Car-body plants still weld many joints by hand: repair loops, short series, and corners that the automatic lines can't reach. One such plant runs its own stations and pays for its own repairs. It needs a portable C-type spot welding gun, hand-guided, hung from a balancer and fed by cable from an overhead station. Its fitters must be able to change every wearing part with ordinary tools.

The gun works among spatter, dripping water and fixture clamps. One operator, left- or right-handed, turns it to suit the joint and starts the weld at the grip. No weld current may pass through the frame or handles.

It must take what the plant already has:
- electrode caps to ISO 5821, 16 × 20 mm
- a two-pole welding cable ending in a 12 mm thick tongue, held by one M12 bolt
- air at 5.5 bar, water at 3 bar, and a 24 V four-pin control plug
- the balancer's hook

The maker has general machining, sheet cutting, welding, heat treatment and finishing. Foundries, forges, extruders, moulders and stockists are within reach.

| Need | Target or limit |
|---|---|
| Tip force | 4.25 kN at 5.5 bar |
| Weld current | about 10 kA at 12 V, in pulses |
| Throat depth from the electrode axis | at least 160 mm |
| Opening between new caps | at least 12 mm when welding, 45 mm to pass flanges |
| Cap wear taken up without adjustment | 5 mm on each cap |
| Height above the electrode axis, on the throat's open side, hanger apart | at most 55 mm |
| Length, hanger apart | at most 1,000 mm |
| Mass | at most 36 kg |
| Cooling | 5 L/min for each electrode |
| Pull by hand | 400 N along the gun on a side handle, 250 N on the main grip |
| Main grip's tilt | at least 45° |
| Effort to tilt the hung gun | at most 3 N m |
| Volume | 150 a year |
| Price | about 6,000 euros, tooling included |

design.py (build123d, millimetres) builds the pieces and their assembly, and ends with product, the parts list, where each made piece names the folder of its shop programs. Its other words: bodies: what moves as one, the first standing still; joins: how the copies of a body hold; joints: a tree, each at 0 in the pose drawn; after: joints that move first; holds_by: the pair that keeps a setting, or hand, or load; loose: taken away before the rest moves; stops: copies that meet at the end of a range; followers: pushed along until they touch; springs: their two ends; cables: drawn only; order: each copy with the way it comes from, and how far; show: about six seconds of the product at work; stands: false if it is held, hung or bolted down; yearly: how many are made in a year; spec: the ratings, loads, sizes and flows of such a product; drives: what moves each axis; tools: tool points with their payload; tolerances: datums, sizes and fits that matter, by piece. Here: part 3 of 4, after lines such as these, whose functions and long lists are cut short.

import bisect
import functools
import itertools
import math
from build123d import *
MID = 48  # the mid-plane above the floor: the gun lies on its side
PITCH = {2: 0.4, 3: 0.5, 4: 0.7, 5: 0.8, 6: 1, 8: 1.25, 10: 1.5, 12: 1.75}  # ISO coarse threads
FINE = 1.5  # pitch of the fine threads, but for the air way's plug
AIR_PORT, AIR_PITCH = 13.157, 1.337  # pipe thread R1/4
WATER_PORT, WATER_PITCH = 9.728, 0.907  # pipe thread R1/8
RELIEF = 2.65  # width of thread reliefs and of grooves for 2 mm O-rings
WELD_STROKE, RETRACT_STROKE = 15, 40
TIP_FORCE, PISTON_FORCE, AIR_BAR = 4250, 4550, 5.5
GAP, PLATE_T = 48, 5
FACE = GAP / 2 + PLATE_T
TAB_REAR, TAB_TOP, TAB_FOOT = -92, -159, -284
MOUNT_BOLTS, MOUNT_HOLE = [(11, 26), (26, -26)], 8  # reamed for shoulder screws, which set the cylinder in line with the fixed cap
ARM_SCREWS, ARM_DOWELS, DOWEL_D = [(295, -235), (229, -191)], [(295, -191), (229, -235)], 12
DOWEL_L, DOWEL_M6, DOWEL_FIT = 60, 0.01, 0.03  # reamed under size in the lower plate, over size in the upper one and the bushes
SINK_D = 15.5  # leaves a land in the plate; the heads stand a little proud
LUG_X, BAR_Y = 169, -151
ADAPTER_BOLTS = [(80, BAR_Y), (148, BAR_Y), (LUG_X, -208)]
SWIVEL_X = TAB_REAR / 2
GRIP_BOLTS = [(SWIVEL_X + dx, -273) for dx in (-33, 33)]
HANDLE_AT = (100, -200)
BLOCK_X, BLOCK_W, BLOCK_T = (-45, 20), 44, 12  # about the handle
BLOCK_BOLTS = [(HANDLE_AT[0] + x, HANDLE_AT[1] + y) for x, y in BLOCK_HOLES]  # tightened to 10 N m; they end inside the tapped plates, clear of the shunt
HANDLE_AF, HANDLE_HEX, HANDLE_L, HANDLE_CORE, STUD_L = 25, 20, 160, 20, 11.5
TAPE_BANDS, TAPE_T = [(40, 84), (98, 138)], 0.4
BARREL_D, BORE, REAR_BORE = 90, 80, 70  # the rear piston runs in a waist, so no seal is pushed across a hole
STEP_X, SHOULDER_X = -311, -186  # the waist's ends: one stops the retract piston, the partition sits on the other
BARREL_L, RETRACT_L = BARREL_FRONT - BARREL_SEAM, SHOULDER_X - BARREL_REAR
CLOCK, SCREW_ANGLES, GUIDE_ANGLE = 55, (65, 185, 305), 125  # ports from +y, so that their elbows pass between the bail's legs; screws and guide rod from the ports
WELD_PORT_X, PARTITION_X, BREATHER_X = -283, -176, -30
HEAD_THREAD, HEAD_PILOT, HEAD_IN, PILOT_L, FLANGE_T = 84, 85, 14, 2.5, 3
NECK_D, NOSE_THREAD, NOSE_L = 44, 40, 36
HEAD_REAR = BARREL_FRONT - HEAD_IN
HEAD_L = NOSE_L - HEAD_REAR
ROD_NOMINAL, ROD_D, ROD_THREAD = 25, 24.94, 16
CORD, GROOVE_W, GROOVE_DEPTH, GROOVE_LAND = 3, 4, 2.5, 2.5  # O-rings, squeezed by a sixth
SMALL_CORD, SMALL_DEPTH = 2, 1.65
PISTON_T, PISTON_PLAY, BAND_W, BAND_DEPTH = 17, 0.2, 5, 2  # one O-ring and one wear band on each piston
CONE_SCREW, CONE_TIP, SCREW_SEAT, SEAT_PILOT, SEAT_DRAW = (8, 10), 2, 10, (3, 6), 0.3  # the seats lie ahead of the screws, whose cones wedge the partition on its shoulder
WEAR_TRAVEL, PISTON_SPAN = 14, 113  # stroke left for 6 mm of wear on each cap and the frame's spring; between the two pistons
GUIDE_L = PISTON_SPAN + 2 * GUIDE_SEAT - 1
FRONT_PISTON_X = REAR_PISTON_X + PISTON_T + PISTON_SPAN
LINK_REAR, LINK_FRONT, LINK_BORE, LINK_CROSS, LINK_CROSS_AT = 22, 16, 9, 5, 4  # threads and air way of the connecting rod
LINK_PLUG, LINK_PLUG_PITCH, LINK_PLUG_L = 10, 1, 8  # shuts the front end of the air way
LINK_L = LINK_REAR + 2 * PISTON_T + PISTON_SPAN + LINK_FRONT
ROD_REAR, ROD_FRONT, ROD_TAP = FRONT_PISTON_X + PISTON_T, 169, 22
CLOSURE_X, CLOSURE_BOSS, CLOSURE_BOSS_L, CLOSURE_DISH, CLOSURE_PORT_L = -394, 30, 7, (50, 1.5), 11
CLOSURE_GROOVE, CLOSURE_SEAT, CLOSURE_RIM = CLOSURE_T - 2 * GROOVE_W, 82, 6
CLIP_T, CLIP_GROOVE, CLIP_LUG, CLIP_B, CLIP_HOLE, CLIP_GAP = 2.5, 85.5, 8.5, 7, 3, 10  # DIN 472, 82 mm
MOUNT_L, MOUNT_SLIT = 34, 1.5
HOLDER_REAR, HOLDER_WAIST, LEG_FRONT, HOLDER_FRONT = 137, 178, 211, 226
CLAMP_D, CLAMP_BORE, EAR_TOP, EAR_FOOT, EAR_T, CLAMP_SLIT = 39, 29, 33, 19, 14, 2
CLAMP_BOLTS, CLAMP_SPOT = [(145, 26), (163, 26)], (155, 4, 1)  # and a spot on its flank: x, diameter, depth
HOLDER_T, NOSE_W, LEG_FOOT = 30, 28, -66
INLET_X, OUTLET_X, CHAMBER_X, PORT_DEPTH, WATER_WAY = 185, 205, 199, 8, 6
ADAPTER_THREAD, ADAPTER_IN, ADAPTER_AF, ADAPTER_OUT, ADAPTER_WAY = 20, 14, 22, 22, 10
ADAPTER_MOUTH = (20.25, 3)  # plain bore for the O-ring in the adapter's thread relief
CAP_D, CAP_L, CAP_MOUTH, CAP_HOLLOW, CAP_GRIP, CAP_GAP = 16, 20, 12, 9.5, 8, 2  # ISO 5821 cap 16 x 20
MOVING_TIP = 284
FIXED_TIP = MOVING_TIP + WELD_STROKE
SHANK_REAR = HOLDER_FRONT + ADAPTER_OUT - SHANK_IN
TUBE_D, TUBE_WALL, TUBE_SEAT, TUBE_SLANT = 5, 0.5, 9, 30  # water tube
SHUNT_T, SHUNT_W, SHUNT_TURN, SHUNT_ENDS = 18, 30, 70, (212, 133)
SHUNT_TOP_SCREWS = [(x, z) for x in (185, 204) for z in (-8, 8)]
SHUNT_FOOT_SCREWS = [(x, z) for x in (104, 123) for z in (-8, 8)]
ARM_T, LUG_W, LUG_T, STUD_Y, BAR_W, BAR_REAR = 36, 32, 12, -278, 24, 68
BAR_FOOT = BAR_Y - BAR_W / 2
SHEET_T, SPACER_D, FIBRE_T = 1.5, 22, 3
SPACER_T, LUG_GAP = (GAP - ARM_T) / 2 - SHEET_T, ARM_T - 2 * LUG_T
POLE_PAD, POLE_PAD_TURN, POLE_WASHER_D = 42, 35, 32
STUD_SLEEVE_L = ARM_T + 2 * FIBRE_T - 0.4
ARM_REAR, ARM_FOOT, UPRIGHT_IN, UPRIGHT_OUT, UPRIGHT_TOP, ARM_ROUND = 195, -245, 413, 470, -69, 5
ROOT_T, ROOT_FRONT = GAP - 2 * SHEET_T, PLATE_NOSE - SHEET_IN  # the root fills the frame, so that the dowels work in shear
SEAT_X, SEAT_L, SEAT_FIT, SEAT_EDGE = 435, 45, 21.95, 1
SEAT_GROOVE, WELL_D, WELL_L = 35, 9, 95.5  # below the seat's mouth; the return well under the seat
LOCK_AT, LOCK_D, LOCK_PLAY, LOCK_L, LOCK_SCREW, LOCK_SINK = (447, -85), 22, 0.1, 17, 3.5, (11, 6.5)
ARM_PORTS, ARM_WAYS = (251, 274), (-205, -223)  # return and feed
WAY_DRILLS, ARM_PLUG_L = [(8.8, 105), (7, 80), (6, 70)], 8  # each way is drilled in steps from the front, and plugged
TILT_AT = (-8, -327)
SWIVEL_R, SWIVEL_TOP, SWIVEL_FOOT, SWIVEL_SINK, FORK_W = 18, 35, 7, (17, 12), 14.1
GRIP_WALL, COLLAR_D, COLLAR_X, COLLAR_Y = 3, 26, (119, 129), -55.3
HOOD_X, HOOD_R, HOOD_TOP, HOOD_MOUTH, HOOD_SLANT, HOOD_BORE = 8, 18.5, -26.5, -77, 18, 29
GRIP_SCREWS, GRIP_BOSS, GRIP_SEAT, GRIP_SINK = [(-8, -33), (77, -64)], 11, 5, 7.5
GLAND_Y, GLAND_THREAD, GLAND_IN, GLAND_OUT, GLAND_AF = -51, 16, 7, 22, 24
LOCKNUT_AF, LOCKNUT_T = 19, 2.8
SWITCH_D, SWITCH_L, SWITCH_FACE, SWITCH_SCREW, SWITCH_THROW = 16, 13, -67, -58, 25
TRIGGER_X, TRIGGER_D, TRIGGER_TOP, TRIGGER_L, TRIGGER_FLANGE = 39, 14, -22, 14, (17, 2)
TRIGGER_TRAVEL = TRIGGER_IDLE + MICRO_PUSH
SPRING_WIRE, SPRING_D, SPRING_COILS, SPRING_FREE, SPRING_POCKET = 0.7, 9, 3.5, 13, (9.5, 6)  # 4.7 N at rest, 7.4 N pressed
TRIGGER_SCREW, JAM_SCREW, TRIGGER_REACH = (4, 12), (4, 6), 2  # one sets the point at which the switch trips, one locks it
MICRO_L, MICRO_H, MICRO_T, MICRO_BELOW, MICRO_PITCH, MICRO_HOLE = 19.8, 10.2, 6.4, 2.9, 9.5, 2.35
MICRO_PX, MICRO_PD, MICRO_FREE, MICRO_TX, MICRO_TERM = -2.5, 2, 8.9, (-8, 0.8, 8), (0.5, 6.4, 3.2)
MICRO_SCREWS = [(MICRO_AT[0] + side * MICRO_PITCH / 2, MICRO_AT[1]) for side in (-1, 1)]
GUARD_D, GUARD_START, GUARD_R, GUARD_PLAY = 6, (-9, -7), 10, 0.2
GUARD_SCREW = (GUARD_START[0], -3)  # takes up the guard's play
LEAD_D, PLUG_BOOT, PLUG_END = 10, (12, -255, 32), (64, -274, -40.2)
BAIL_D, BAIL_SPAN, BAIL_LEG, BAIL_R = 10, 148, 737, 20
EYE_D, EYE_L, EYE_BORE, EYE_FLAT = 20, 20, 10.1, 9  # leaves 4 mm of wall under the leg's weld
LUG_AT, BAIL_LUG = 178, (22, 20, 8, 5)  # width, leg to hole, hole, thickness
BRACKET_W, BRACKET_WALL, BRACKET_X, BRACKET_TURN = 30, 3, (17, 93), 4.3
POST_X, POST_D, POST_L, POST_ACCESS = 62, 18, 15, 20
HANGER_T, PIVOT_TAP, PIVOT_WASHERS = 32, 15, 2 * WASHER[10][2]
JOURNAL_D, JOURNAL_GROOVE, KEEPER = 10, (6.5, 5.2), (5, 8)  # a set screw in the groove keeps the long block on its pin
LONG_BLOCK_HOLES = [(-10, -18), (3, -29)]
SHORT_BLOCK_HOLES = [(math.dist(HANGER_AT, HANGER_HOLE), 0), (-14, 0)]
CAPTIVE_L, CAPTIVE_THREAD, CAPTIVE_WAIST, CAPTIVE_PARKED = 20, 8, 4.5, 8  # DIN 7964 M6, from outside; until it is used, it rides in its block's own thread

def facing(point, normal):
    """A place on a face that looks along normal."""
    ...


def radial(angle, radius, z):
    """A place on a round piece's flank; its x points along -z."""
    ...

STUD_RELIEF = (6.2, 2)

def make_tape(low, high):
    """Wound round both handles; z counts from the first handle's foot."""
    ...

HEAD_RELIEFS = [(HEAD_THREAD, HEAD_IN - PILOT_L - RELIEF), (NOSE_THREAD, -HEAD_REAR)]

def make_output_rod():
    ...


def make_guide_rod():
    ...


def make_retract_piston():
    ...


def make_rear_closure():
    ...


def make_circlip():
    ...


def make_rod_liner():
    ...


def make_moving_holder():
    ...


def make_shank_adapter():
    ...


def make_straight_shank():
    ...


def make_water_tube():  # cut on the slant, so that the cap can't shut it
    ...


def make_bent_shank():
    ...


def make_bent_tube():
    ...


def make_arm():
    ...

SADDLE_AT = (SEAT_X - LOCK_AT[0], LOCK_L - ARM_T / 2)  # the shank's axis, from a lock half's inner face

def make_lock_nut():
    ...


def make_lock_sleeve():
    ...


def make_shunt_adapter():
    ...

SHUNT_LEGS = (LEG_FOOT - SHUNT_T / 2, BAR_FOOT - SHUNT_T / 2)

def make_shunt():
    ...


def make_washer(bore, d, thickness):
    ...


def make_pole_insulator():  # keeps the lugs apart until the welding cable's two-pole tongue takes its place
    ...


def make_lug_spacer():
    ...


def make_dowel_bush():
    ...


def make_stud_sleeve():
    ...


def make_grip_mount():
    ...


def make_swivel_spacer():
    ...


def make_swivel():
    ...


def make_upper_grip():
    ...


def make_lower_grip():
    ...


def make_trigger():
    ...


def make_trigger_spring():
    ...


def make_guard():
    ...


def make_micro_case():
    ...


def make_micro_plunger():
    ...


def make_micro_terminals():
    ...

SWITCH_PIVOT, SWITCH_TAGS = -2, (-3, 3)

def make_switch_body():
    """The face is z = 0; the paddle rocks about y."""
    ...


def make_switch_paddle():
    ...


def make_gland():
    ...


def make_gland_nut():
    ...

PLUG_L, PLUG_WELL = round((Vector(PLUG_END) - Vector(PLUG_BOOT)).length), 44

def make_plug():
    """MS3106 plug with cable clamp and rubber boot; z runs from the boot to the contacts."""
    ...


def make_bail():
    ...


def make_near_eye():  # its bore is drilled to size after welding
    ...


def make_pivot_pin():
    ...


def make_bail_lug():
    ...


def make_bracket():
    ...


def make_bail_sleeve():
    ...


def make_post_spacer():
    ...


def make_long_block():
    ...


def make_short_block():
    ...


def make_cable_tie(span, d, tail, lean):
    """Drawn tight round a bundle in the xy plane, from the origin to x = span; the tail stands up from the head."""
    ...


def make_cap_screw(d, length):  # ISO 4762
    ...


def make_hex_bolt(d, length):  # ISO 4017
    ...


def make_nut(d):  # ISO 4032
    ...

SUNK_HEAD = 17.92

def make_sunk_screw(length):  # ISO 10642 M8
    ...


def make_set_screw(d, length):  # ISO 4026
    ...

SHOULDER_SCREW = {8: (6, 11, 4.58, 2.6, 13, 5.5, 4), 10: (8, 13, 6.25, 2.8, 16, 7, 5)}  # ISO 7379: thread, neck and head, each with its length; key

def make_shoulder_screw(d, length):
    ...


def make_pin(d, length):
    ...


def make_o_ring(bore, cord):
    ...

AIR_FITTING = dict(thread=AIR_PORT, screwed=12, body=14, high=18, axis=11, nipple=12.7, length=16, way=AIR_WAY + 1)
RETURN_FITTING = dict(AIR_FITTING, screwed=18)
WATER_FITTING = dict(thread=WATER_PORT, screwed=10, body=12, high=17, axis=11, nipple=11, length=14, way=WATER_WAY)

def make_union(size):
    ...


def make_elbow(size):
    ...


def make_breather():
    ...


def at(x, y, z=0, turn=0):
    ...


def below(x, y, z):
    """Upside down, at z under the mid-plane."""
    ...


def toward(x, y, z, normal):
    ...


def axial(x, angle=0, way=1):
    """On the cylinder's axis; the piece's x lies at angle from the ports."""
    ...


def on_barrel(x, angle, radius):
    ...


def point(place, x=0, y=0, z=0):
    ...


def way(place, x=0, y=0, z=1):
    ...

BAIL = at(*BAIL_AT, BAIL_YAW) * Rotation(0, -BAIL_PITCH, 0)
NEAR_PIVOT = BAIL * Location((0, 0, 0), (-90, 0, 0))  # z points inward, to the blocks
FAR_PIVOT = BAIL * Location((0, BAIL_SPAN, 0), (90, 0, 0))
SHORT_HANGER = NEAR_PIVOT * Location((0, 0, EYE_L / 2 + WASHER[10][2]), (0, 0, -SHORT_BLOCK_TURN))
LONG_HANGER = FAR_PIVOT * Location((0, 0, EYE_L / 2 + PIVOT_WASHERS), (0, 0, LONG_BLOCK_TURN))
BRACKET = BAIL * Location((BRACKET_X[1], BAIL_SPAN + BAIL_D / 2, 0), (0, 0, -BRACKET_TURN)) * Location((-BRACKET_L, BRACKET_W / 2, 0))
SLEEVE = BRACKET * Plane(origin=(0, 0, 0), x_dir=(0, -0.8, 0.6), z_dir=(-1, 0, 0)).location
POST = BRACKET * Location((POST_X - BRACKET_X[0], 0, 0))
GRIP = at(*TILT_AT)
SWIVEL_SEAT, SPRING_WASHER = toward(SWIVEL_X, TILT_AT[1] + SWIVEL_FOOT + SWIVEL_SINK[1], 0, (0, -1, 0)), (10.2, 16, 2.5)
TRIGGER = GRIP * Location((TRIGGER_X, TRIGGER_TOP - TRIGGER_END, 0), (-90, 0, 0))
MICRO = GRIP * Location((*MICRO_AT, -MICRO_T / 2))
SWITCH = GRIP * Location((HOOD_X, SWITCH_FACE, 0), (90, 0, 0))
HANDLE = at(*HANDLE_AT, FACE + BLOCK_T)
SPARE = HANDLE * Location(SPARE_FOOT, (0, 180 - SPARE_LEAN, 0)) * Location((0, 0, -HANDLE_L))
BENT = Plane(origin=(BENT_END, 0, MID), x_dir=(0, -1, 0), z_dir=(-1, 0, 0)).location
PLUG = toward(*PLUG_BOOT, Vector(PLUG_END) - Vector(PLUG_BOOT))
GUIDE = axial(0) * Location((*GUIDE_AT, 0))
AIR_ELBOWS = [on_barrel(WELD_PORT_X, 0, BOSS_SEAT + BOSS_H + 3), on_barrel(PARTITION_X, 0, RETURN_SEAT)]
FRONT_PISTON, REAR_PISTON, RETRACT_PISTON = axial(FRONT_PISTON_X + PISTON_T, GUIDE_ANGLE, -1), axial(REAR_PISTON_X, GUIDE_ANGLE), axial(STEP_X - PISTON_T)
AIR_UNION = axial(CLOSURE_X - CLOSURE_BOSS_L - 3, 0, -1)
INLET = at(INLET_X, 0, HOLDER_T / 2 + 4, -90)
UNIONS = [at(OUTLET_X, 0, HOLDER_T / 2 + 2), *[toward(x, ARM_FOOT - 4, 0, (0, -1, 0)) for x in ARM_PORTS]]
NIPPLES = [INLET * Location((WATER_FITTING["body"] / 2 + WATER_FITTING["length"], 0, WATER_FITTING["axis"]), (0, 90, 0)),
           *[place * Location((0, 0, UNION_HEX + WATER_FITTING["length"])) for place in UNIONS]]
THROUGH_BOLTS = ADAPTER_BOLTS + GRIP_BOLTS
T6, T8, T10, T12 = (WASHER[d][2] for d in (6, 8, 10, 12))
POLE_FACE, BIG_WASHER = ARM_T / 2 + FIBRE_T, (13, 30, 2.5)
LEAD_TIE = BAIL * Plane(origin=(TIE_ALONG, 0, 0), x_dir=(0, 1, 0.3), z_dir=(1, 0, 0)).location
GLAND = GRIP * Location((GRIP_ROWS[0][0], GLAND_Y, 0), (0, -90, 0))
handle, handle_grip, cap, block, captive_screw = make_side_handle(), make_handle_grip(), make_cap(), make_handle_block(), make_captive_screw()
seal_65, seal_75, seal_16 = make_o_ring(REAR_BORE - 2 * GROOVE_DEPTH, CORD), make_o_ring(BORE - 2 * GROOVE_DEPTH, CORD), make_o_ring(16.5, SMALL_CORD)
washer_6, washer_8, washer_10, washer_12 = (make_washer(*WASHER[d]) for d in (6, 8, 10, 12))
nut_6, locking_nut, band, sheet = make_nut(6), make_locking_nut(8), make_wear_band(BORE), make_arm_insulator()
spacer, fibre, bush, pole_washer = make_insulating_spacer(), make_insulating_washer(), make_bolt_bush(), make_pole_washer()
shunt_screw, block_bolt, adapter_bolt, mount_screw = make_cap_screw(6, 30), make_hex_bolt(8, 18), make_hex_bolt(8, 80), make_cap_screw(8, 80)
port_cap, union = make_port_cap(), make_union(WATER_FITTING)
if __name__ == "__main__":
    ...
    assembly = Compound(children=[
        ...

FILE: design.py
        GUIDE * Location((0, 0, FRONT_PISTON_X - (PISTON_SPAN + GUIDE_L) / 2)) * make_guide_rod(),  # Guide rod-1
        axial(ROD_REAR) * make_output_rod(),  # Output rod-1
        RETRACT_PISTON * make_retract_piston(),  # Retract piston-1
        axial(CLOSURE_X) * make_rear_closure(),  # Rear closure-1
        *[axial(x + GROOVE_W / 2) * seal_75 for x in (STEP_X - PISTON_T + GROOVE_LAND, CLOSURE_X + CLOSURE_GROOVE)],  # Retract seal
        axial(CLOSURE_X - CLIP_T) * make_circlip(),  # Circlip-1
        AIR_ELBOWS[0] * make_elbow(AIR_FITTING),  # Air elbow-1
        AIR_ELBOWS[1] * make_elbow(RETURN_FITTING),  # Return elbow-1
        AIR_UNION * make_union(AIR_FITTING),  # Air union-1
        on_barrel(BREATHER_X, 0, BARREL_D / 2 + 0.5) * make_breather(),  # Breather-1
        axial(HOLDER_REAR) * make_rod_liner(),  # Rod liner-1
        at(0, 0) * make_moving_holder(),  # Moving holder-1
        *[below(x, y, EAR_T / 2 + T6) * make_cap_screw(6, 25) for x, y in CLAMP_BOLTS],  # Clamp bolt
        *[place * washer_6 for x, y in CLAMP_BOLTS for place in (below(x, y, EAR_T / 2), at(x, y, EAR_T / 2))],  # Washer M6
        *[at(x, y, EAR_T / 2 + T6) * nut_6 for x, y in CLAMP_BOLTS],  # Nut M6
        axial(HOLDER_FRONT) * make_shank_adapter(),  # Shank adapter-1
        axial(HOLDER_FRONT - RELIEF / 2) * make_o_ring(17.5, 1.5),  # Adapter seal-1
        axial(SHANK_REAR) * make_straight_shank(),  # Straight shank-1
        axial(CHAMBER_X - TUBE_SEAT) * make_water_tube(),  # Water tube-1
        axial(MOVING_TIP - CAP_L) * cap,  # Cap-1
        axial(FIXED_TIP + CAP_L, 0, -1) * cap,  # Cap-2
        INLET * make_elbow(WATER_FITTING),  # Water elbow-1
        *[place * union for place in UNIONS],  # Water union
        *[place * port_cap for place in NIPPLES],  # Port cap
        Plane(origin=(115, 0, MID), x_dir=(0, 1, 0), z_dir=(1, 0, 0)).location * make_cable_tie(0, ROD_D, 38, (0, 0, -40)),  # Rod tie-1
        at(0, 0) * make_shunt(),  # Shunt-1
        *[toward(x, y - SHUNT_T, z, (0, -1, 0)) * washer_6 for y, screws in ((LEG_FOOT, SHUNT_TOP_SCREWS), (BAR_FOOT, SHUNT_FOOT_SCREWS)) for x, z in screws],  # Washer M6
        *[toward(x, y - SHUNT_T - T6, z, (0, -1, 0)) * shunt_screw for y, screws in ((LEG_FOOT, SHUNT_TOP_SCREWS), (BAR_FOOT, SHUNT_FOOT_SCREWS)) for x, z in screws],  # Shunt screw
        at(0, 0) * make_shunt_adapter(),  # Shunt adapter-1
        at(0, 0) * make_arm(),  # Arm-1
        *[toward(UPRIGHT_OUT, y, 0, (1, 0, 0)) * make_set_screw(WATER_PORT, ARM_PLUG_L) for y in ARM_WAYS],  # Water way plug
        toward(SEAT_X, UPRIGHT_TOP - SEAT_GROOVE - RELIEF / 2, 0, (0, 1, 0)) * make_o_ring(21.5, SMALL_CORD),  # Shank seal-1
        BENT * make_bent_shank(),  # Bent shank-1
        BENT * make_bent_tube(),  # Bent water tube-1
        at(*LOCK_AT, -SADDLE_AT[1]) * make_lock_nut(),  # Lock nut-1
        below(*LOCK_AT, -SADDLE_AT[1]) * make_lock_sleeve(),  # Lock sleeve-1
        below(LOCK_AT[0] + LOCK_SCREW, LOCK_AT[1], ARM_T / 2 - LOCK_SINK[1]) * make_cap_screw(6, 25),  # Lock screw-1
        *[at(0, 0, z) * sheet for z in (-GAP / 2, ROOT_T / 2)],  # Arm insulator
        *[at(x, y, z) * spacer for z in (-ROOT_T / 2, ARM_T / 2) for x, y in ADAPTER_BOLTS],  # Insulating spacer
        at(*ADAPTER_BOLTS[2], -LUG_GAP / 2) * make_lug_spacer(),  # Lug spacer-1
        *[at(x, y, -GAP / 2) * bush for x, y in ARM_SCREWS + ADAPTER_BOLTS],  # Bolt bush
        *[at(x, y, -GAP / 2) * make_dowel_bush() for x, y in ARM_DOWELS],  # Dowel bush
        *[at(x, y, FACE - DOWEL_L) * make_pin(DOWEL_D + DOWEL_M6, DOWEL_L) for x, y in ARM_DOWELS],  # Dowel
        *[at(x, y, FACE + (SUNK_HEAD - SINK_D) / 2) * make_sunk_screw(70) for x, y in ARM_SCREWS],  # Arm screw
        *[at(x, y, FACE + FIBRE_T + T8) * adapter_bolt for x, y in ADAPTER_BOLTS],  # Adapter bolt
        *[at(x, y, FACE + FIBRE_T + T8) * mount_screw for x, y in GRIP_BOLTS],  # Grip mount screw
        *[side(x, y, FACE) * fibre for side in (at, below) for x, y in THROUGH_BOLTS],  # Insulating washer
        *[side(x, y, FACE + FIBRE_T) * washer_8 for side in (at, below) for x, y in THROUGH_BOLTS],  # Washer M8
        *[below(x, y, FACE + FIBRE_T + T8) * locking_nut for x, y in THROUGH_BOLTS],  # Locking nut
        *[below(x, y, FACE) * locking_nut for x, y in ARM_SCREWS],  # Locking nut
        at(LUG_X, STUD_Y, LUG_T - ARM_T / 2, POLE_PAD_TURN) * make_pole_insulator(),  # Pole insulator-1
        at(LUG_X, STUD_Y, -STUD_SLEEVE_L / 2) * make_stud_sleeve(),  # Stud sleeve-1
        *[side(LUG_X, STUD_Y, ARM_T / 2) * pole_washer for side in (at, below)],  # Pole washer
        *[side(LUG_X, STUD_Y, POLE_FACE) * make_washer(*BIG_WASHER) for side in (at, below)],  # Large washer
        at(LUG_X, STUD_Y, POLE_FACE + BIG_WASHER[2]) * washer_12,  # Washer M12-1
        at(LUG_X, STUD_Y, POLE_FACE + BIG_WASHER[2] + T12) * make_nut(12),  # Terminal nut-1
        below(LUG_X, STUD_Y, POLE_FACE + BIG_WASHER[2]) * make_hex_bolt(12, 70),  # Terminal bolt-1
        *[side(*HANDLE_AT, FACE) * block for side in (at, below)],  # Handle block
        *[side(x, y, FACE + BLOCK_T) * washer_8 for side in (at, below) for x, y in BLOCK_BOLTS],  # Washer M8
        *[side(x, y, FACE + BLOCK_T + T8) * block_bolt for side in (at, below) for x, y in BLOCK_BOLTS],  # Block bolt
        *[place * handle for place in (HANDLE, SPARE)],  # Side handle
        *[place * Location((0, 0, HANDLE_HEX)) * handle_grip for place in (HANDLE, SPARE)],  # Handle grip
        HANDLE * make_tape(*TAPE_BANDS[0]),  # Lower tape-1
        HANDLE * make_tape(*TAPE_BANDS[1]),  # Upper tape-1
        at(SWIVEL_X, TAB_FOOT) * make_grip_mount(),  # Grip mount-1
        toward(SWIVEL_X, TAB_FOOT, 0, (0, -1, 0)) * make_swivel_spacer(),  # Swivel spacer-1
        SWIVEL_SEAT * make_washer(*SPRING_WASHER),  # Spring washer-1
        SWIVEL_SEAT * Location((0, 0, SPRING_WASHER[2])) * make_cap_screw(10, 50),  # Swivel screw-1
        GRIP * make_swivel(),  # Swivel-1

        *[side(*TILT_AT, SWIVEL_R) * washer_8 for side in (at, below)],  # Washer M8
        below(*TILT_AT, SWIVEL_R + T8) * make_hex_bolt(8, 50),  # Tilt bolt-1
        at(*TILT_AT, SWIVEL_R + T8) * make_nut(8),  # Nut M8-1
        *[below(x, y, FACE + z) * washer_8 for z in (0, T8) for x, y in MOUNT_BOLTS],  # Washer M8
        *[at(x, y, FACE) * washer_6 for x, y in MOUNT_BOLTS],  # Washer M6
        GRIP * make_lower_grip(),  # Lower grip-1
        GRIP * make_upper_grip(),  # Upper grip-1
        *[GRIP * Location((x, y, GRIP_SEAT)) * make_cap_screw(4, 12) for x, y in GRIP_SCREWS],  # Grip screw
        GRIP * make_guard(),  # Guard-1
        GRIP * Location((*GUARD_SCREW, GUARD_D / 2 + 3)) * make_set_screw(3, 3),  # Guard screw-1
        TRIGGER * make_trigger(),  # Trigger-1
        TRIGGER * Location((0, 0, -TRIGGER_TRAVEL)) * make_trigger_spring(),  # Trigger spring-1
        TRIGGER * Location((0, 0, TRIGGER_SCREW[1] - TRIGGER_REACH)) * make_set_screw(*TRIGGER_SCREW),  # Trigger screw-1
        TRIGGER * Location((0, 0, TRIGGER_SCREW[1] + JAM_SCREW[1] - TRIGGER_REACH)) * make_set_screw(*JAM_SCREW),  # Jam screw-1
        MICRO * make_micro_case(),  # Microswitch case-1
        MICRO * make_micro_plunger(),  # Microswitch plunger-1
        MICRO * make_micro_terminals(),  # Microswitch terminals-1
        *[GRIP * Location((x, y, MICRO_T / 2)) * make_cap_screw(2, 10) for x, y in MICRO_SCREWS],  # Microswitch screw
        SWITCH * make_switch_body(),  # Retract switch body-1
        SWITCH * make_switch_paddle(),  # Retract switch paddle-1
        GRIP * Location((HOOD_X, SWITCH_SCREW, SWITCH_D / 2 + 8)) * make_set_screw(4, 8),  # Switch screw-1
        GLAND * make_gland(),  # Gland-1
        GLAND * Location((0, 0, -GRIP_WALL - LOCKNUT_T), (0, 0, 30)) * make_gland_nut(),  # Gland nut-1
        PLUG * make_plug(),  # Plug-1
        BAIL * make_bail(),  # Bail-1
        NEAR_PIVOT * Location((0, 0, -EYE_L / 2)) * make_near_eye(),  # Near eye-1
        FAR_PIVOT * Location((0, 0, -EYE_L / 2)) * make_pivot_pin(),  # Pivot pin-1
        BAIL * Location((LUG_AT, BAIL_SPAN, 0)) * make_bail_lug(),  # Bail lug-1
        BRACKET * make_bracket(),  # Bracket-1
        SLEEVE * make_bail_sleeve(),  # Bail sleeve-1
        POST * Location((0, 0, BRACKET_W / 2)) * make_post_spacer(),  # Post spacer-1
        POST * Location((0, 0, BRACKET_W / 2 + POST_L)) * make_cap_screw(8, 30),  # Post screw-1
        POST * Location((0, 0, BRACKET_W / 2 - BRACKET_WALL), (180, 0, 0)) * locking_nut,  # Locking nut
        *[NEAR_PIVOT * Location((0, 0, z)) * washer_10 for z in (EYE_L / 2, -EYE_L / 2 - T10)],  # Washer M10
        SHORT_HANGER * make_short_block(),  # Short block-1
        NEAR_PIVOT * Location((0, 0, EYE_L / 2 + T10), (180, 0, 0)) * make_shoulder_screw(10, 25),  # Pivot screw-1
        *[FAR_PIVOT * Location((0, 0, EYE_L / 2 + z)) * washer_10 for z in (0, T10)],  # Washer M10
        LONG_HANGER * make_long_block(),  # Long block-1
        *[place * facing((x, y, CAPTIVE_PARKED), (0, 0, -1)) * captive_screw for place, holes in ((SHORT_HANGER, SHORT_BLOCK_HOLES), (LONG_HANGER, LONG_BLOCK_HOLES)) for x, y in holes],  # Hanger screw
        LONG_HANGER * radial(0, JOURNAL_GROOVE[0] / 2 + 0.25 + KEEPER[1], HANGER_T / 2) * make_set_screw(*KEEPER),  # Keeper screw-1
        LEAD_TIE * make_cable_tie(LEAD_D, BAIL_D, 110, (-4, 0, -31)),  # Lead tie-1
    ])


# ---------------------------------------------------------------- product

def each(name, first, last=None):
    """The copies name-1 to name-first, or name-first to name-last."""
    return [f"{name}-{k}" for k in (range(first, last + 1) if last else range(1, first + 1))]


def one(*names):
    return [f"{name}-1" for name in names]


def thread(d, pitch, start, end, male=False):
    return {"male": male, "d": d, "pitch": pitch, "from": list(start), "to": list(end)}


def made(name, material, finish, *threads):
    return {name: {"folder": name.lower().replace(" ", "_"), "material": material, "finish": finish, **({"threads": list(threads)} if threads else {})}}


def bought(name, sold_as, material=None, finish=None, grams=None, **more):
    given = {"material": material, "finish": finish, "grams": grams}
    return {name: {"bought": sold_as, **{key: value for key, value in given.items() if value}, **more}}


def pipe_end(size, pitch):
    return [thread(size["thread"], pitch, (0, 0, 0), (0, 0, -size["screwed"]), True)]


def shoulder_thread(d):
    size, screwed, _, neck_l, *_ = SHOULDER_SCREW[d]
    return [thread(size, PITCH[size], (0, 0, -neck_l), (0, 0, -screwed), True)]


def put(copies, side=None, travel=None, **more):
    return {"put": [copies] if isinstance(copies, str) else copies, **({"from": list(side), "travel": travel} if side else {}), **more}


def group(name, *steps):
    return {"group": name, "steps": list(steps)}


STEEL, STAINLESS, ALLOY, SHAFT_STEEL = "mild steel S235", "stainless steel 304", "aluminium 6061-T6", "alloy steel 42CrMo4"
CAST, LAMINATE, NBR, HANDLE_STEEL, BAIL_STEEL = "aluminium A356", "phenolic laminate", "rubber NBR", "steel C45", "structural steel S355"
COPPER = "copper"
SHANK_ALLOY = "copper CuNi2SiCr"  # bent soft, then age-hardened to yield at about 450 MPa
GREY, BLACK, BROWN = "#4d5054 paint", "#2b2c2e paint", "#a8672f plastic"
MICROSWITCH = "subminiature microswitch 20 x 10 x 6.4, 5 A 250 V, solder"
ROCKER = "paddle switch 16 mm, two positions with detent, 24 V 3 A, solder"
ABOVE, UNDER, FRONT, REAR, FAR, NEAR = (0, 0, 1), (0, 0, -1), (1, 0, 0), (-1, 0, 0), (0, 1, 0), (0, -1, 0)
PORT_SIDE, INWARD = way(AIR_ELBOWS[0]), way(NEAR_PIVOT)
OUTWARD = [-v for v in INWARD]
TIP = [MOVING_TIP, 0, MID]
CORE_D, CORE_LAY = 1.2, 2
TAG_Y = -MICRO_BELOW - MICRO_TERM[1]


LEAD_WAY = [["frame", point(PLUG, z=26), way(PLUG, z=-1)], ["frame", point(PLUG), way(PLUG, z=-1)], ["frame", [-38, -225, MID + 52], [-0.87, 0.5, 0]],
            ["frame", point(LEAD_TIE, x=LEAD_D), [-0.97, 0, -0.25]], ["frame", [-132, -255, MID - 8], [0.25, -0.93, -0.25]],
            ["frame", [-92, -338, MID - 10], [0.55, -0.83, 0.1]], ["grip", point(GLAND, z=GLAND_OUT), FRONT], ["grip", point(GLAND, z=-GLAND_IN), FRONT]]


def core(k, *points):
    """One of the lead's four cores, from its pin in the plug, inside the sheath, to its tag."""
    side, up = CORE_LAY * (-1) ** k, CORE_LAY * (-1) ** (k // 2)
    across = lambda to: Plane(origin=(0, 0, 0), x_dir=(-to[1], to[0], 0), z_dir=to).from_local_coords((side, up))
    inside = [[body, [round(v, 2) for v in Vector(spot) + across(to)], to] for body, spot, to in [["frame", point(PLUG, z=PLUG_WELL), way(PLUG, z=-1)], *LEAD_WAY[1:]]]
    return {"d": CORE_D, "finish": ("brown", "black", "blue", "white")[k] + " plastic", "through": inside + [["grip", spot, to] for spot, to in points]}


product = {
    "name": "Portable C-type spot welding gun",
    "yearly": 150,
    "pieces": {
        **made("Lower plate", STAINLESS, "steel"), **made("Upper plate", STAINLESS, "steel"),
        **made("Cylinder mount", ALLOY, "aluminium", thread(NOSE_THREAD, FINE, (0, 0, 0), (MOUNT_L, 0, 0))),
        **made("Barrel", STEEL, GREY, thread(HEAD_THREAD, FINE, (0, 0, BARREL_L - HEAD_IN), (0, 0, BARREL_L - 3))),
        **made("Retract barrel", STEEL, GREY), **made("Port boss", STEEL, GREY),
        **made("Front head", STEEL, "zinc steel", thread(HEAD_THREAD, FINE, (0, 0, 0), (0, 0, HEAD_RELIEFS[0][1]), True),
               thread(NOSE_THREAD, FINE, (0, 0, RELIEF - HEAD_REAR), (0, 0, HEAD_L), True)),
        **made("Partition", ALLOY, "aluminium"), **made("Piston", ALLOY, "aluminium"), **made("Rear piston", ALLOY, "aluminium"),
        **made("Retract piston", ALLOY, "aluminium"), **made("Rear closure", ALLOY, "aluminium"),
        **made("Connecting rod", SHAFT_STEEL, "chrome", thread(ROD_THREAD, FINE, (0, 0, 0), (0, 0, LINK_REAR), True),
               thread(ROD_THREAD, FINE, (0, 0, LINK_L - LINK_FRONT), (0, 0, LINK_L), True)),
        **made("Output rod", SHAFT_STEEL, "chrome", thread(ROD_THREAD, FINE, (0, 0, 0), (0, 0, ROD_TAP))),
        **made("Guide rod", "hardened shaft steel", "steel"),
        **made("Rod liner", LAMINATE, BROWN),
        **made("Moving holder", COPPER, "copper", thread(ADAPTER_THREAD, FINE, (HOLDER_FRONT - ADAPTER_MOUTH[1], 0, 0), (HOLDER_FRONT - ADAPTER_IN - 1, 0, 0))),
        **made("Shank adapter", COPPER, "copper", thread(ADAPTER_THREAD, FINE, (0, 0, -RELIEF), (0, 0, -ADAPTER_IN), True)),
        **made("Straight shank", COPPER, "copper"), **made("Water tube", COPPER, "copper"),
        **made("Shunt adapter", COPPER, "copper"), **made("Arm", COPPER, "copper"), **made("Bent shank", SHANK_ALLOY, "copper"),
        **made("Lock nut", STAINLESS, "stainless steel"), **made("Lock sleeve", STAINLESS, "stainless steel"),
        **made("Arm insulator", LAMINATE, "black plastic"), **made("Insulating spacer", LAMINATE, BROWN), **made("Lug spacer", LAMINATE, BROWN),
        **made("Bolt bush", LAMINATE, BROWN), **made("Dowel bush", LAMINATE, BROWN),
        **made("Insulating washer", LAMINATE, "#6f7266 plastic"), **made("Pole insulator", LAMINATE, BROWN),
        **made("Stud sleeve", LAMINATE, BROWN), **made("Pole washer", LAMINATE, BROWN),
        **made("Handle block", STEEL, "zinc steel", thread(8, PITCH[8], (0, 0, 0), (0, 0, BLOCK_T))),
        **made("Side handle", HANDLE_STEEL, "zinc steel", thread(8, PITCH[8], (0, 0, -STUD_RELIEF[1]), (0, 0, -STUD_L), True)),
        **made("Grip mount", ALLOY, "aluminium"), **made("Swivel spacer", ALLOY, "aluminium"),
        **made("Swivel", CAST, "aluminium"), **made("Lower grip", CAST, "aluminium"), **made("Upper grip", CAST, "aluminium"),
        **made("Guard", SHAFT_STEEL, "zinc steel"), **made("Trigger", "acetal (POM)", "#3f8a68 plastic"), **made("Trigger spring", STAINLESS, "stainless steel"),
        **made("Bail", BAIL_STEEL, BLACK), **made("Near eye", STEEL, BLACK), **made("Pivot pin", STEEL, BLACK), **made("Bail lug", STEEL, BLACK),
        **made("Bracket", STEEL, BLACK), **made("Bail sleeve", STEEL, "#4c5a66 paint"), **made("Post spacer", ALLOY, "aluminium"),
        **made("Short block", ALLOY, "aluminium"), **made("Long block", ALLOY, "aluminium"),
        **bought("Mount bolt", "shoulder screw 8 x 60, M6, ISO 7379, 12.9", SHAFT_STEEL, "blackened steel", 31, threads=shoulder_thread(MOUNT_HOLE)),
        **bought("Hanger screw", "captive socket cap screw M6 x 20, DIN 7964, 8.8, with 8 mm of thread", SHAFT_STEEL, "zinc steel", 6,
                 threads=[thread(6, PITCH[6], (0, 0, CAPTIVE_THREAD - CAPTIVE_L), (0, 0, -CAPTIVE_L), True)]),
        **bought("Clamp bolt", "ISO4762 M6x25", finish="zinc steel"), **bought("Lock screw", "ISO4762 M6x25"),
        **bought("Shunt screw", "ISO4762 M6x30", finish="zinc steel"), **bought("Grip mount screw", "ISO4762 M8x80", finish="zinc steel"), **bought("Post screw", "ISO4762 M8x30"),
        **bought("Swivel screw", "ISO4762 M10x50"), **bought("Grip screw", "ISO4762 M4x12"), **bought("Microswitch screw", "ISO4762 M2x10"),
        **bought("Adapter bolt", "ISO4017 M8x80"), **bought("Block bolt", "ISO4017 M8x18"), **bought("Tilt bolt", "ISO4017 M8x50"),
        **bought("Terminal bolt", "ISO4017 M12x70"), **bought("Arm screw", "ISO10642 M8x70", finish="zinc steel"),
        **bought("Partition screw", "set screw with cone point M8 x 10, ISO 4027, 45H", SHAFT_STEEL, "blackened steel", 2.5,
                 threads=[thread(CONE_SCREW[0], PITCH[8], (0, 0, 0), (0, 0, (CONE_SCREW[0] - CONE_TIP) / 2 - CONE_SCREW[1]), True)]),
        **bought("Switch screw", "ISO4026 M4x8"), **bought("Guard screw", "ISO4026 M3x3"), **bought("Trigger screw", "ISO4026 M4x12"), **bought("Jam screw", "ISO4026 M4x6"),
        **bought("Keeper screw", "self-locking set screw M5 x 8, hexagon socket, with nylon patch", SHAFT_STEEL, "blackened steel", 1, threads=[thread(KEEPER[0], PITCH[KEEPER[0]], (0, 0, 0), (0, 0, -KEEPER[1]), True)]),
        **bought("Dowel", "hardened dowel pin 12 m6 x 60, steel, ISO 8734", "hardened steel, 60 HRC", "steel", 53),
        **bought("Nut M6", "ISO4032 M6"), **bought("Nut M8", "ISO4032 M8"), **bought("Terminal nut", "ISO4032 M12"),
        **bought("Locking nut", "ISO7040 M8"), **bought("Piston nut", "ISO10511 M16x1.5"),
        **bought("Washer M6", "ISO7089 M6"), **bought("Washer M8", "ISO7089 M8"), **bought("Washer M10", "ISO7089 M10", finish="zinc steel"), **bought("Washer M12", "ISO7089 M12"),
        **bought("Large washer", "plain washer 13 x 30 x 2.5", STEEL, "zinc steel", 11),
        **bought("Pivot screw", "shoulder screw 10 x 25, M8, ISO 7379, 12.9", SHAFT_STEEL, "blackened steel", 29, threads=shoulder_thread(10)),
        **bought("Air way plug", "taper screw plug DIN906 M10x1, steel, hexagon socket 5", STEEL, "zinc steel", 4, threads=[thread(LINK_PLUG, LINK_PLUG_PITCH, (0, 0, 0), (0, 0, -LINK_PLUG_L), True)]),
        **bought("Water way plug", "taper screw plug DIN906 R1/8, brass, hexagon socket 5", "brass C360", "brass", 4, threads=[thread(WATER_PORT, WATER_PITCH, (0, 0, 0), (0, 0, -ARM_PLUG_L), True)]),
        **bought("Spring washer", "spring lock washer M10, DIN 7980, square section, 10.2 x 16 x 2.5", "spring steel", "blackened steel", 2),
        **bought("Circlip", "bore circlip DIN 472 82 x 2.5, groove 85.5 x 2.65", "spring steel", "blackened steel", 24, flexible=True),
        **bought("Rod bush", "wrapped composite bush 25 x 28 x 20", STEEL, "steel", 19),
        **bought("Guide bush", "sintered bronze bush 10 x 14 x 16", "sintered bronze", "bronze", 8),
        **bought("Wiper", "rod wiper 25 x 33 x 5/7, polyurethane in a steel case", "TPU", "black rubber", 2),
        **bought("Wear band", "piston wear band 80 x 76 x 4.8, filled PTFE, split", "PTFE", "#6b5a44 plastic", 6, flexible=True),
        **bought("Rear wear band", "piston wear band 70 x 66 x 4.8, filled PTFE, split", "PTFE", "#6b5a44 plastic", 5, flexible=True),
        **bought("Piston seal", "ORING 75x3", NBR), **bought("Rear seal", "ORING 65x3", NBR), **bought("Retract seal", "ORING 75x3", NBR), **bought("Hub seal", "ORING 16.5x2", NBR),
        **bought("Rod seal", "ORING 24.5x3", NBR), **bought("Guide seal", "ORING 9.5x2.5", NBR), **bought("Shank seal", "ORING 21.5x2", NBR), **bought("Adapter seal", "ORING 17.5x1.5", NBR),
        **bought("Air elbow", "brass elbow, R1/4 male to flare nipple", "brass CW617N", "brass", 35, threads=pipe_end(AIR_FITTING, AIR_PITCH)),
        **bought("Return elbow", "long brass elbow, R1/4 male to flare nipple", "brass CW617N", "brass", 40, threads=pipe_end(RETURN_FITTING, AIR_PITCH)),
        **bought("Air union", "brass union, R1/4 male to flare nipple", "brass C360", "brass", 25, threads=pipe_end(AIR_FITTING, AIR_PITCH)),
        **bought("Water elbow", "brass elbow, R1/8 male to flare nipple", "brass CW617N", "brass", 24, threads=pipe_end(WATER_FITTING, WATER_PITCH)),
        **bought("Water union", "brass union, R1/8 male to flare nipple", "brass C360", "brass", 15, threads=pipe_end(WATER_FITTING, WATER_PITCH)),
        **bought("Breather", "flat breather vent R1/8", "brass C360", "nickel", 6, threads=[thread(WATER_PORT, WATER_PITCH, (0, 0, 0), (0, 0, -7), True)]),
        **bought("Port cap", "push-on protective cap for 11 mm nipples", "LDPE", "#c8303c plastic", 1),
        **bought("Cap", "electrode cap ISO 5821, 16 x 20, chromium copper", COPPER, "copper", 23),
        **bought("Shunt", "laminated copper foil shunt 30 x 18, J form, pressed ends", COPPER, "copper", 1550, flexible=True),
        **bought("Bent water tube", "PTFE tube 4.5 x 3.5, cut to length", "PTFE", "white plastic", 4, flexible=True),
        **bought("Handle grip", "soft hand grip for 20 mm bars, 25 x 140", "TPE", "#2c4a6b plastic", 32),
        **bought("Lower tape", "yellow PVC adhesive tape, wound on", "PVC", "#f2e120 plastic", 3, flexible=True),
        **bought("Upper tape", "yellow PVC adhesive tape, wound on", "PVC", "#f2e120 plastic", 3, flexible=True),
        **bought("Rod tie", "cable tie 3.6 x 200, nylon, 180 N", "PA6", "white plastic", 1, flexible=True),
        **bought("Lead tie", "cable tie 3.6 x 200, nylon, 180 N", "PA6", "white plastic", 1, flexible=True),
        **bought("Microswitch case", MICROSWITCH, "PBT-GF30", "black plastic", 1.3), **bought("Microswitch plunger", MICROSWITCH, "acetal (POM)", "red plastic", 0.02),
        **bought("Microswitch terminals", MICROSWITCH, "brass C260", "brass", 0.28),
        **bought("Retract switch body", ROCKER, "PA6", "black plastic", 6), **bought("Retract switch paddle", ROCKER, "PA6", "#c8303c plastic", 1),
        **bought("Gland", "brass cable gland M16 x 1.5 with enlarged body, cable 7 to 12 mm", "brass C360", "nickel", 35, threads=[thread(GLAND_THREAD, FINE, (0, 0, 0), (0, 0, -GLAND_IN), True)]),
        **bought("Gland nut", "brass locknut M16 x 1.5 for cable glands", "brass C360", "nickel", 2, threads=[thread(GLAND_THREAD, FINE, (0, 0, 0), (0, 0, LOCKNUT_T))]),
        **bought("Plug", "round plug MS3106A 14S-2P, four pins, 13 A, with cable clamp and boot", ALLOY, "#3b3d33 paint", 50),
    },
    "bodies": {
        "frame": [],
        "rod": [*one("Piston", "Piston seal", "Wear band", "Rear piston", "Rear seal", "Rear wear band"), *each("Hub seal", 2), *each("Clamp bolt", 2), *each("Washer M6", 8),
                *each("Nut M6", 3, 4), *each("Port cap", 2), *each("Shunt screw", 4),
                *one("Connecting rod", "Air way plug", "Piston nut", "Guide rod", "Output rod", "Rod liner", "Moving holder", "Shank adapter", "Adapter seal", "Straight shank",
                     "Water tube", "Cap", "Water elbow", "Water union", "Rod tie")],
        "retract piston": [*one("Retract piston", "Retract seal"), "Wear band-2"],
        "swivel": [*one("Swivel", "Tilt bolt", "Nut M8"), *each("Washer M8", 15, 16)],
        "grip": [*one("Lower grip", "Upper grip", "Guard", "Guard screw", "Microswitch case", "Microswitch terminals", "Retract switch body", "Switch screw", "Gland", "Gland nut", "Trigger spring"),
                 *each("Grip screw", 2), *each("Microswitch screw", 2)],
        "trigger": one("Trigger", "Trigger screw", "Jam screw"),
        "plunger": ["Microswitch plunger-1"],
        "paddle": ["Retract switch paddle-1"],
        "bail": [*one("Bail", "Near eye", "Pivot pin", "Bail lug", "Bracket", "Bail sleeve", "Post spacer", "Post screw", "Lead tie"), "Locking nut-8", *each("Washer M10", 3, 4)],
        "short block": ["Short block-1", "Pivot screw-1", *each("Washer M10", 2), *each("Hanger screw", 2)],
        "long block": [*one("Long block", "Keeper screw"), *each("Hanger screw", 3, 4)],
    },
    # Pipe threads are set in thread sealant, and the bores are greased.
    # All other threads are set in threadlocker, except the self-locking ones and what the user sets: grip, trigger, handles, hanger, terminal, shank lock and adapter.
    "joins": [
        ["Retract barrel-1", "Barrel-1", "weld"], ["Port boss-1", "Retract barrel-1", "weld"],  # TIG, airtight; the seam is a square butt, fused 3 mm deep
        ["Water tube-1", "Moving holder-1", "solder"],
        *[[name, "Bail-1", "weld"] for name in one("Near eye", "Pivot pin", "Bail lug", "Bracket")], ["Bail sleeve-1", "Bracket-1", "weld"],
        *[[name, "Front head-1", "press"] for name in [*each("Rod bush", 2), "Wiper-1"]], *[[name, "Partition-1", "press"] for name in each("Guide bush", 2)],
        *[[name, "Lower plate-1", "press"] for name in each("Dowel", 2)],
        ["Straight shank-1", "Shank adapter-1", "press"], ["Cap-1", "Straight shank-1", "press"], ["Cap-2", "Bent shank-1", "press"],  # self-holding tapers
        ["Bent water tube-1", "Arm-1", "press"],  # pushed home on a mandrel before the shank goes over it, and shut in between its shoulder and the cap
        ["Rod liner-1", "Output rod-1", "press"], ["Moving holder-1", "Rod liner-1", "clamp"],  # the liner is a push fit, which the clamp squeezes tight
        ["Lock nut-1", "Bent shank-1", "clamp"], ["Lock sleeve-1", "Bent shank-1", "clamp"],
        *[[grip, handle, "press"] for grip, handle in zip(each("Handle grip", 2), each("Side handle", 2))],
        *[[tape, grip, "glue"] for tape in one("Lower tape", "Upper tape") for grip in each("Handle grip", 2)],  # the tape's own adhesive
        *[[cap, fitting, "press"] for cap, fitting in zip(each("Port cap", 4), ["Water elbow-1", *each("Water union", 3)])],
        ["Rod tie-1", "Output rod-1", "tie"], ["Lead tie-1", "Bail-1", "tie"],  # closed cable ties
    ],
    "joints": [
        {"name": "retract", "type": "slide", "on": "frame", "moves": "retract piston", "at": [STEP_X, 0, MID], "axis": FRONT, "range": [-RETRACT_STROKE, 0]},
        {"name": "stroke", "type": "slide", "on": "frame", "moves": "rod", "at": [0, 0, MID], "axis": FRONT, "range": [-RETRACT_STROKE, WELD_STROKE],
         "after": {"retract": -RETRACT_STROKE}},  # with new caps; as they wear, the pistons go up to WEAR_TRAVEL further
        {"name": "grip swivel", "type": "hinge", "on": "frame", "moves": "swivel", "at": [SWIVEL_X, TAB_FOOT, MID], "axis": FAR, "holds_by": ["Swivel screw-1", "Swivel-1"]},  # all round, as far as the lead allows
        {"name": "grip tilt", "type": "hinge", "on": "swivel", "moves": "grip", "at": [*TILT_AT, MID], "axis": ABOVE, "range": [-36, 20], "holds_by": ["Swivel-1", "Upper grip-1"]},  # the bolt draws the fork onto the tongue
        {"name": "trigger", "type": "slide", "on": "grip", "moves": "trigger", "at": point(GRIP, TRIGGER_X, TRIGGER_TOP), "axis": NEAR, "range": [0, TRIGGER_TRAVEL]},
        {"name": "weld switch", "type": "slide", "on": "grip", "moves": "plunger", "at": point(MICRO, MICRO_PX, MICRO_FREE, MICRO_T / 2), "axis": NEAR, "range": [0, 1]},
        {"name": "retract switch", "type": "hinge", "on": "grip", "moves": "paddle", "at": point(SWITCH, z=SWITCH_PIVOT), "axis": way(SWITCH, 0, -1, 0),
         "range": [0, SWITCH_THROW], "holds_by": one("Retract switch paddle", "Retract switch body")},
        {"name": "bail", "type": "slide", "on": "frame", "moves": "bail", "at": point(BAIL), "axis": ABOVE, "range": [0, 250], "loose": True},  # unbolted for shipping; the control lead comes along with it
        {"name": "near hanger", "type": "hinge", "on": "bail", "moves": "short block", "at": point(NEAR_PIVOT), "axis": INWARD, "holds_by": "hand"},
        {"name": "far hanger", "type": "hinge", "on": "bail", "moves": "long block", "at": point(FAR_PIVOT), "axis": INWARD, "holds_by": "hand"},
    ],
    "stops": [
        {"joint": "stroke", "at": WELD_STROKE, "between": each("Cap", 2)},
        {"joint": "stroke", "at": -RETRACT_STROKE, "between": one("Rear piston", "Retract piston")},
        {"joint": "retract", "at": 0, "between": one("Retract piston", "Retract barrel")},
        {"joint": "retract", "at": -RETRACT_STROKE, "between": one("Retract piston", "Rear closure")},
        {"joint": "trigger", "at": 0, "between": one("Trigger", "Lower grip")},
        {"joint": "trigger", "at": TRIGGER_TRAVEL, "between": one("Trigger", "Lower grip")},
    ],
    "followers": [{"joint": "weld switch", "between": one("Microswitch plunger", "Trigger screw"), "toward": -1}],
    "springs": [
        {"copy": "Trigger spring-1", "from": ["grip", point(TRIGGER, z=-TRIGGER_TRAVEL)], "to": ["trigger", point(TRIGGER, z=SPRING_POCKET[1])]},
        {"copy": "Shunt-1", "from": ["frame", [SHUNT_ENDS[1], SHUNT_LEGS[1], MID]], "to": ["rod", [SHUNT_ENDS[0], SHUNT_LEGS[0], MID]]},  # a limp conductor whose loop rolls, with next to no force
    ],
    "drives": [
        {"joint": "stroke", "by": one("Barrel", "Piston"), "rated": TIP_FORCE, "peak": PISTON_FORCE, "speed": 150, "brake": False},
        {"joint": "retract", "by": one("Retract barrel", "Retract piston"), "rated": 2550, "peak": 2750, "speed": 150, "brake": False},
    ],
    "tools": [{"on": "Cap-1", "at": TIP, "payload_kg": 0}],  # it carries nothing: its load is the tip force
    # Supplies, all from the overhead station, which also holds timer, contactor, valves and the stop button that cuts current and air:
    #   weld current, about 10 kA at 12 V in pulses: two-pole cable on the terminal; upper lug, shunt, moving cap, fixed cap, arm, lower lug
    #   air, 5.5 bar: weld valve to the rear elbow, return valve to the front elbow, retract valve to the union in the rear closure
    #   water, 5 L/min: one circuit through the moving holder, one through the arm
    #   control, 24 V 0.5 A: plug pins A and B to the trigger's microswitch (timer start), C and D to the retract switch (retract valve)
    "cables": [
        {"d": LEAD_D, "finish": "black rubber", "through": LEAD_WAY},
        core(0, (point(GRIP, HOOD_X + SWITCH_TAGS[0], SWITCH_FACE + SWITCH_L + 4), NEAR)),
        core(2, (point(GRIP, HOOD_X + SWITCH_TAGS[1], SWITCH_FACE + SWITCH_L + 4), NEAR)),
        *[core(k, (point(GRIP, HOOD_X, -48, side * 6), FRONT), (point(MICRO, x, TAG_Y, MICRO_T / 2), FAR)) for k, side, x in ((1, -1, MICRO_TX[0]), (3, 1, MICRO_TX[1]))],
    ],
    "order": [
        put("Lower plate-1"),
        put("Handle block-2", UNDER, 20), put(each("Washer M8", 13, 14), UNDER, 10), put(each("Block bolt", 3, 4), UNDER, 30),
        put(each("Dowel", 2), ABOVE, 20), put("Arm insulator-1", ABOVE, 70), put(each("Insulating spacer", 3), ABOVE, 20),
        group("arm", put("Arm-1"), put(each("Water way plug", 2), FRONT, 20), put("Shank seal-1", FAR, 50), put(each("Water union", 2, 3), NEAR, 20), put(each("Port cap", 3, 4), NEAR, 20)),
        put("@arm", ABOVE, 70), put("Lug spacer-1", ABOVE, 40), put("Pole insulator-1", ABOVE, 40),
        group("barrel", put("Barrel-1"), put("Retract barrel-1", REAR, 20), put("Port boss-1", PORT_SIDE, 20)),
        group("front piston", put("Piston-1"), put("Piston seal-1", REAR, 40), put("Wear band-1", FRONT, 40), put("Hub seal-1", FRONT, 40)),
        group("rear piston", put("Rear piston-1"), put("Rear seal-1", FRONT, 40), put("Rear wear band-1", REAR, 40), put("Hub seal-2", FRONT, 40)),
        group("partition", put("Partition-1"), put("Guide bush-1", REAR, 30), put("Guide seal-1", FRONT, 30), put("Guide bush-2", FRONT, 30),
              put("Rod seal-1", FRONT, 30), put("Piston seal-2", FRONT, 20), put("Rear seal-2", REAR, 20)),
        group("stack", put("Connecting rod-1"), put("Air way plug-1", FRONT, 20), put("@front piston", FRONT, 60), put("Output rod-1", FRONT, 30), put("Guide rod-1", REAR, 180),
              put("@partition", REAR, 130), put("@rear piston", REAR, 50), put("Piston nut-1", REAR, 20)),
        group("head", put("Front head-1"), put("Rod bush-1", REAR, 30), put("Rod bush-2", FRONT, 30), put("Wiper-1", FRONT, 20)),
        group("back stop", put("Retract piston-1"), put("Retract seal-1", REAR, 40), put("Wear band-2", FRONT, 90)),
        group("closure", put("Rear closure-1"), put("Retract seal-2", FRONT, 20), put("Air union-1", REAR, 20)),
        group("adapter", put("Shank adapter-1"), put("Adapter seal-1", REAR, 20)),
        group("holder", put("Moving holder-1"), put("Water tube-1", FRONT, 50), put("@adapter", FRONT, 70), put("Straight shank-1", FRONT, 60), put("Cap-1", FRONT, 20),
              put("Water elbow-1", ABOVE, 30), put("Water union-1", ABOVE, 30), put("Port cap-1", NEAR, 20), put("Port cap-2", ABOVE, 20),
              put("Shunt-1", NEAR, 20), put(each("Washer M6", 5, 8), NEAR, 10), put(each("Shunt screw", 4), NEAR, 35),
              put("Shunt adapter-1", ABOVE, 50), put(each("Washer M6", 9, 12), NEAR, 10), put(each("Shunt screw", 5, 8), NEAR, 35)),
        group("cylinder", put("@barrel"), put("@stack", FRONT, 270), put("Return elbow-1", PORT_SIDE, 25),  # the elbow clocks the partition for its screws
              *[put(name, way(on_barrel(PARTITION_X, angle, 0)), 20) for name, angle in zip(each("Partition screw", 3), SCREW_ANGLES)],
              put("@head", FRONT, 200), put("@back stop", REAR, 160), put("@closure", REAR, 40), put("Circlip-1", REAR, 40),
              put(one("Air elbow", "Breather"), PORT_SIDE, 20), put("Cylinder mount-1", FRONT, 180),
              put("Rod liner-1", FRONT, 50), put("@holder", FRONT, 50),
              put(["Washer M6-1", "Washer M6-3"], UNDER, 20), put(each("Clamp bolt", 2), UNDER, 40), put(["Washer M6-2", "Washer M6-4"], ABOVE, 20), put(each("Nut M6", 3, 4), ABOVE, 20)),
        put("@cylinder", ABOVE, 100), put(each("Insulating spacer", 4, 6), ABOVE, 30), put([*each("Bolt bush", 5), *each("Dowel bush", 2)], ABOVE, 70), put("Arm insulator-2", ABOVE, 30),
        put("Grip mount-1", ABOVE, 30),
        group("upper plate", put("Upper plate-1"), put("Handle block-1", ABOVE, 20), put(each("Washer M8", 11, 12), ABOVE, 10), put(each("Block bolt", 2), ABOVE, 30)),
        put("@upper plate", ABOVE, 60),
        put(each("Arm screw", 2), ABOVE, 80), put(each("Washer M8", 17, 18), UNDER, 10), put(each("Washer M8", 19, 20), UNDER, 10), put(each("Mount bolt", 2), UNDER, 80),
        put(each("Washer M6", 13, 14), ABOVE, 20), put(each("Nut M6", 2), ABOVE, 20),
        put(each("Insulating washer", 5), ABOVE, 10), put(each("Washer M8", 5), ABOVE, 10), put([*each("Adapter bolt", 3), *each("Grip mount screw", 2)], ABOVE, 90),
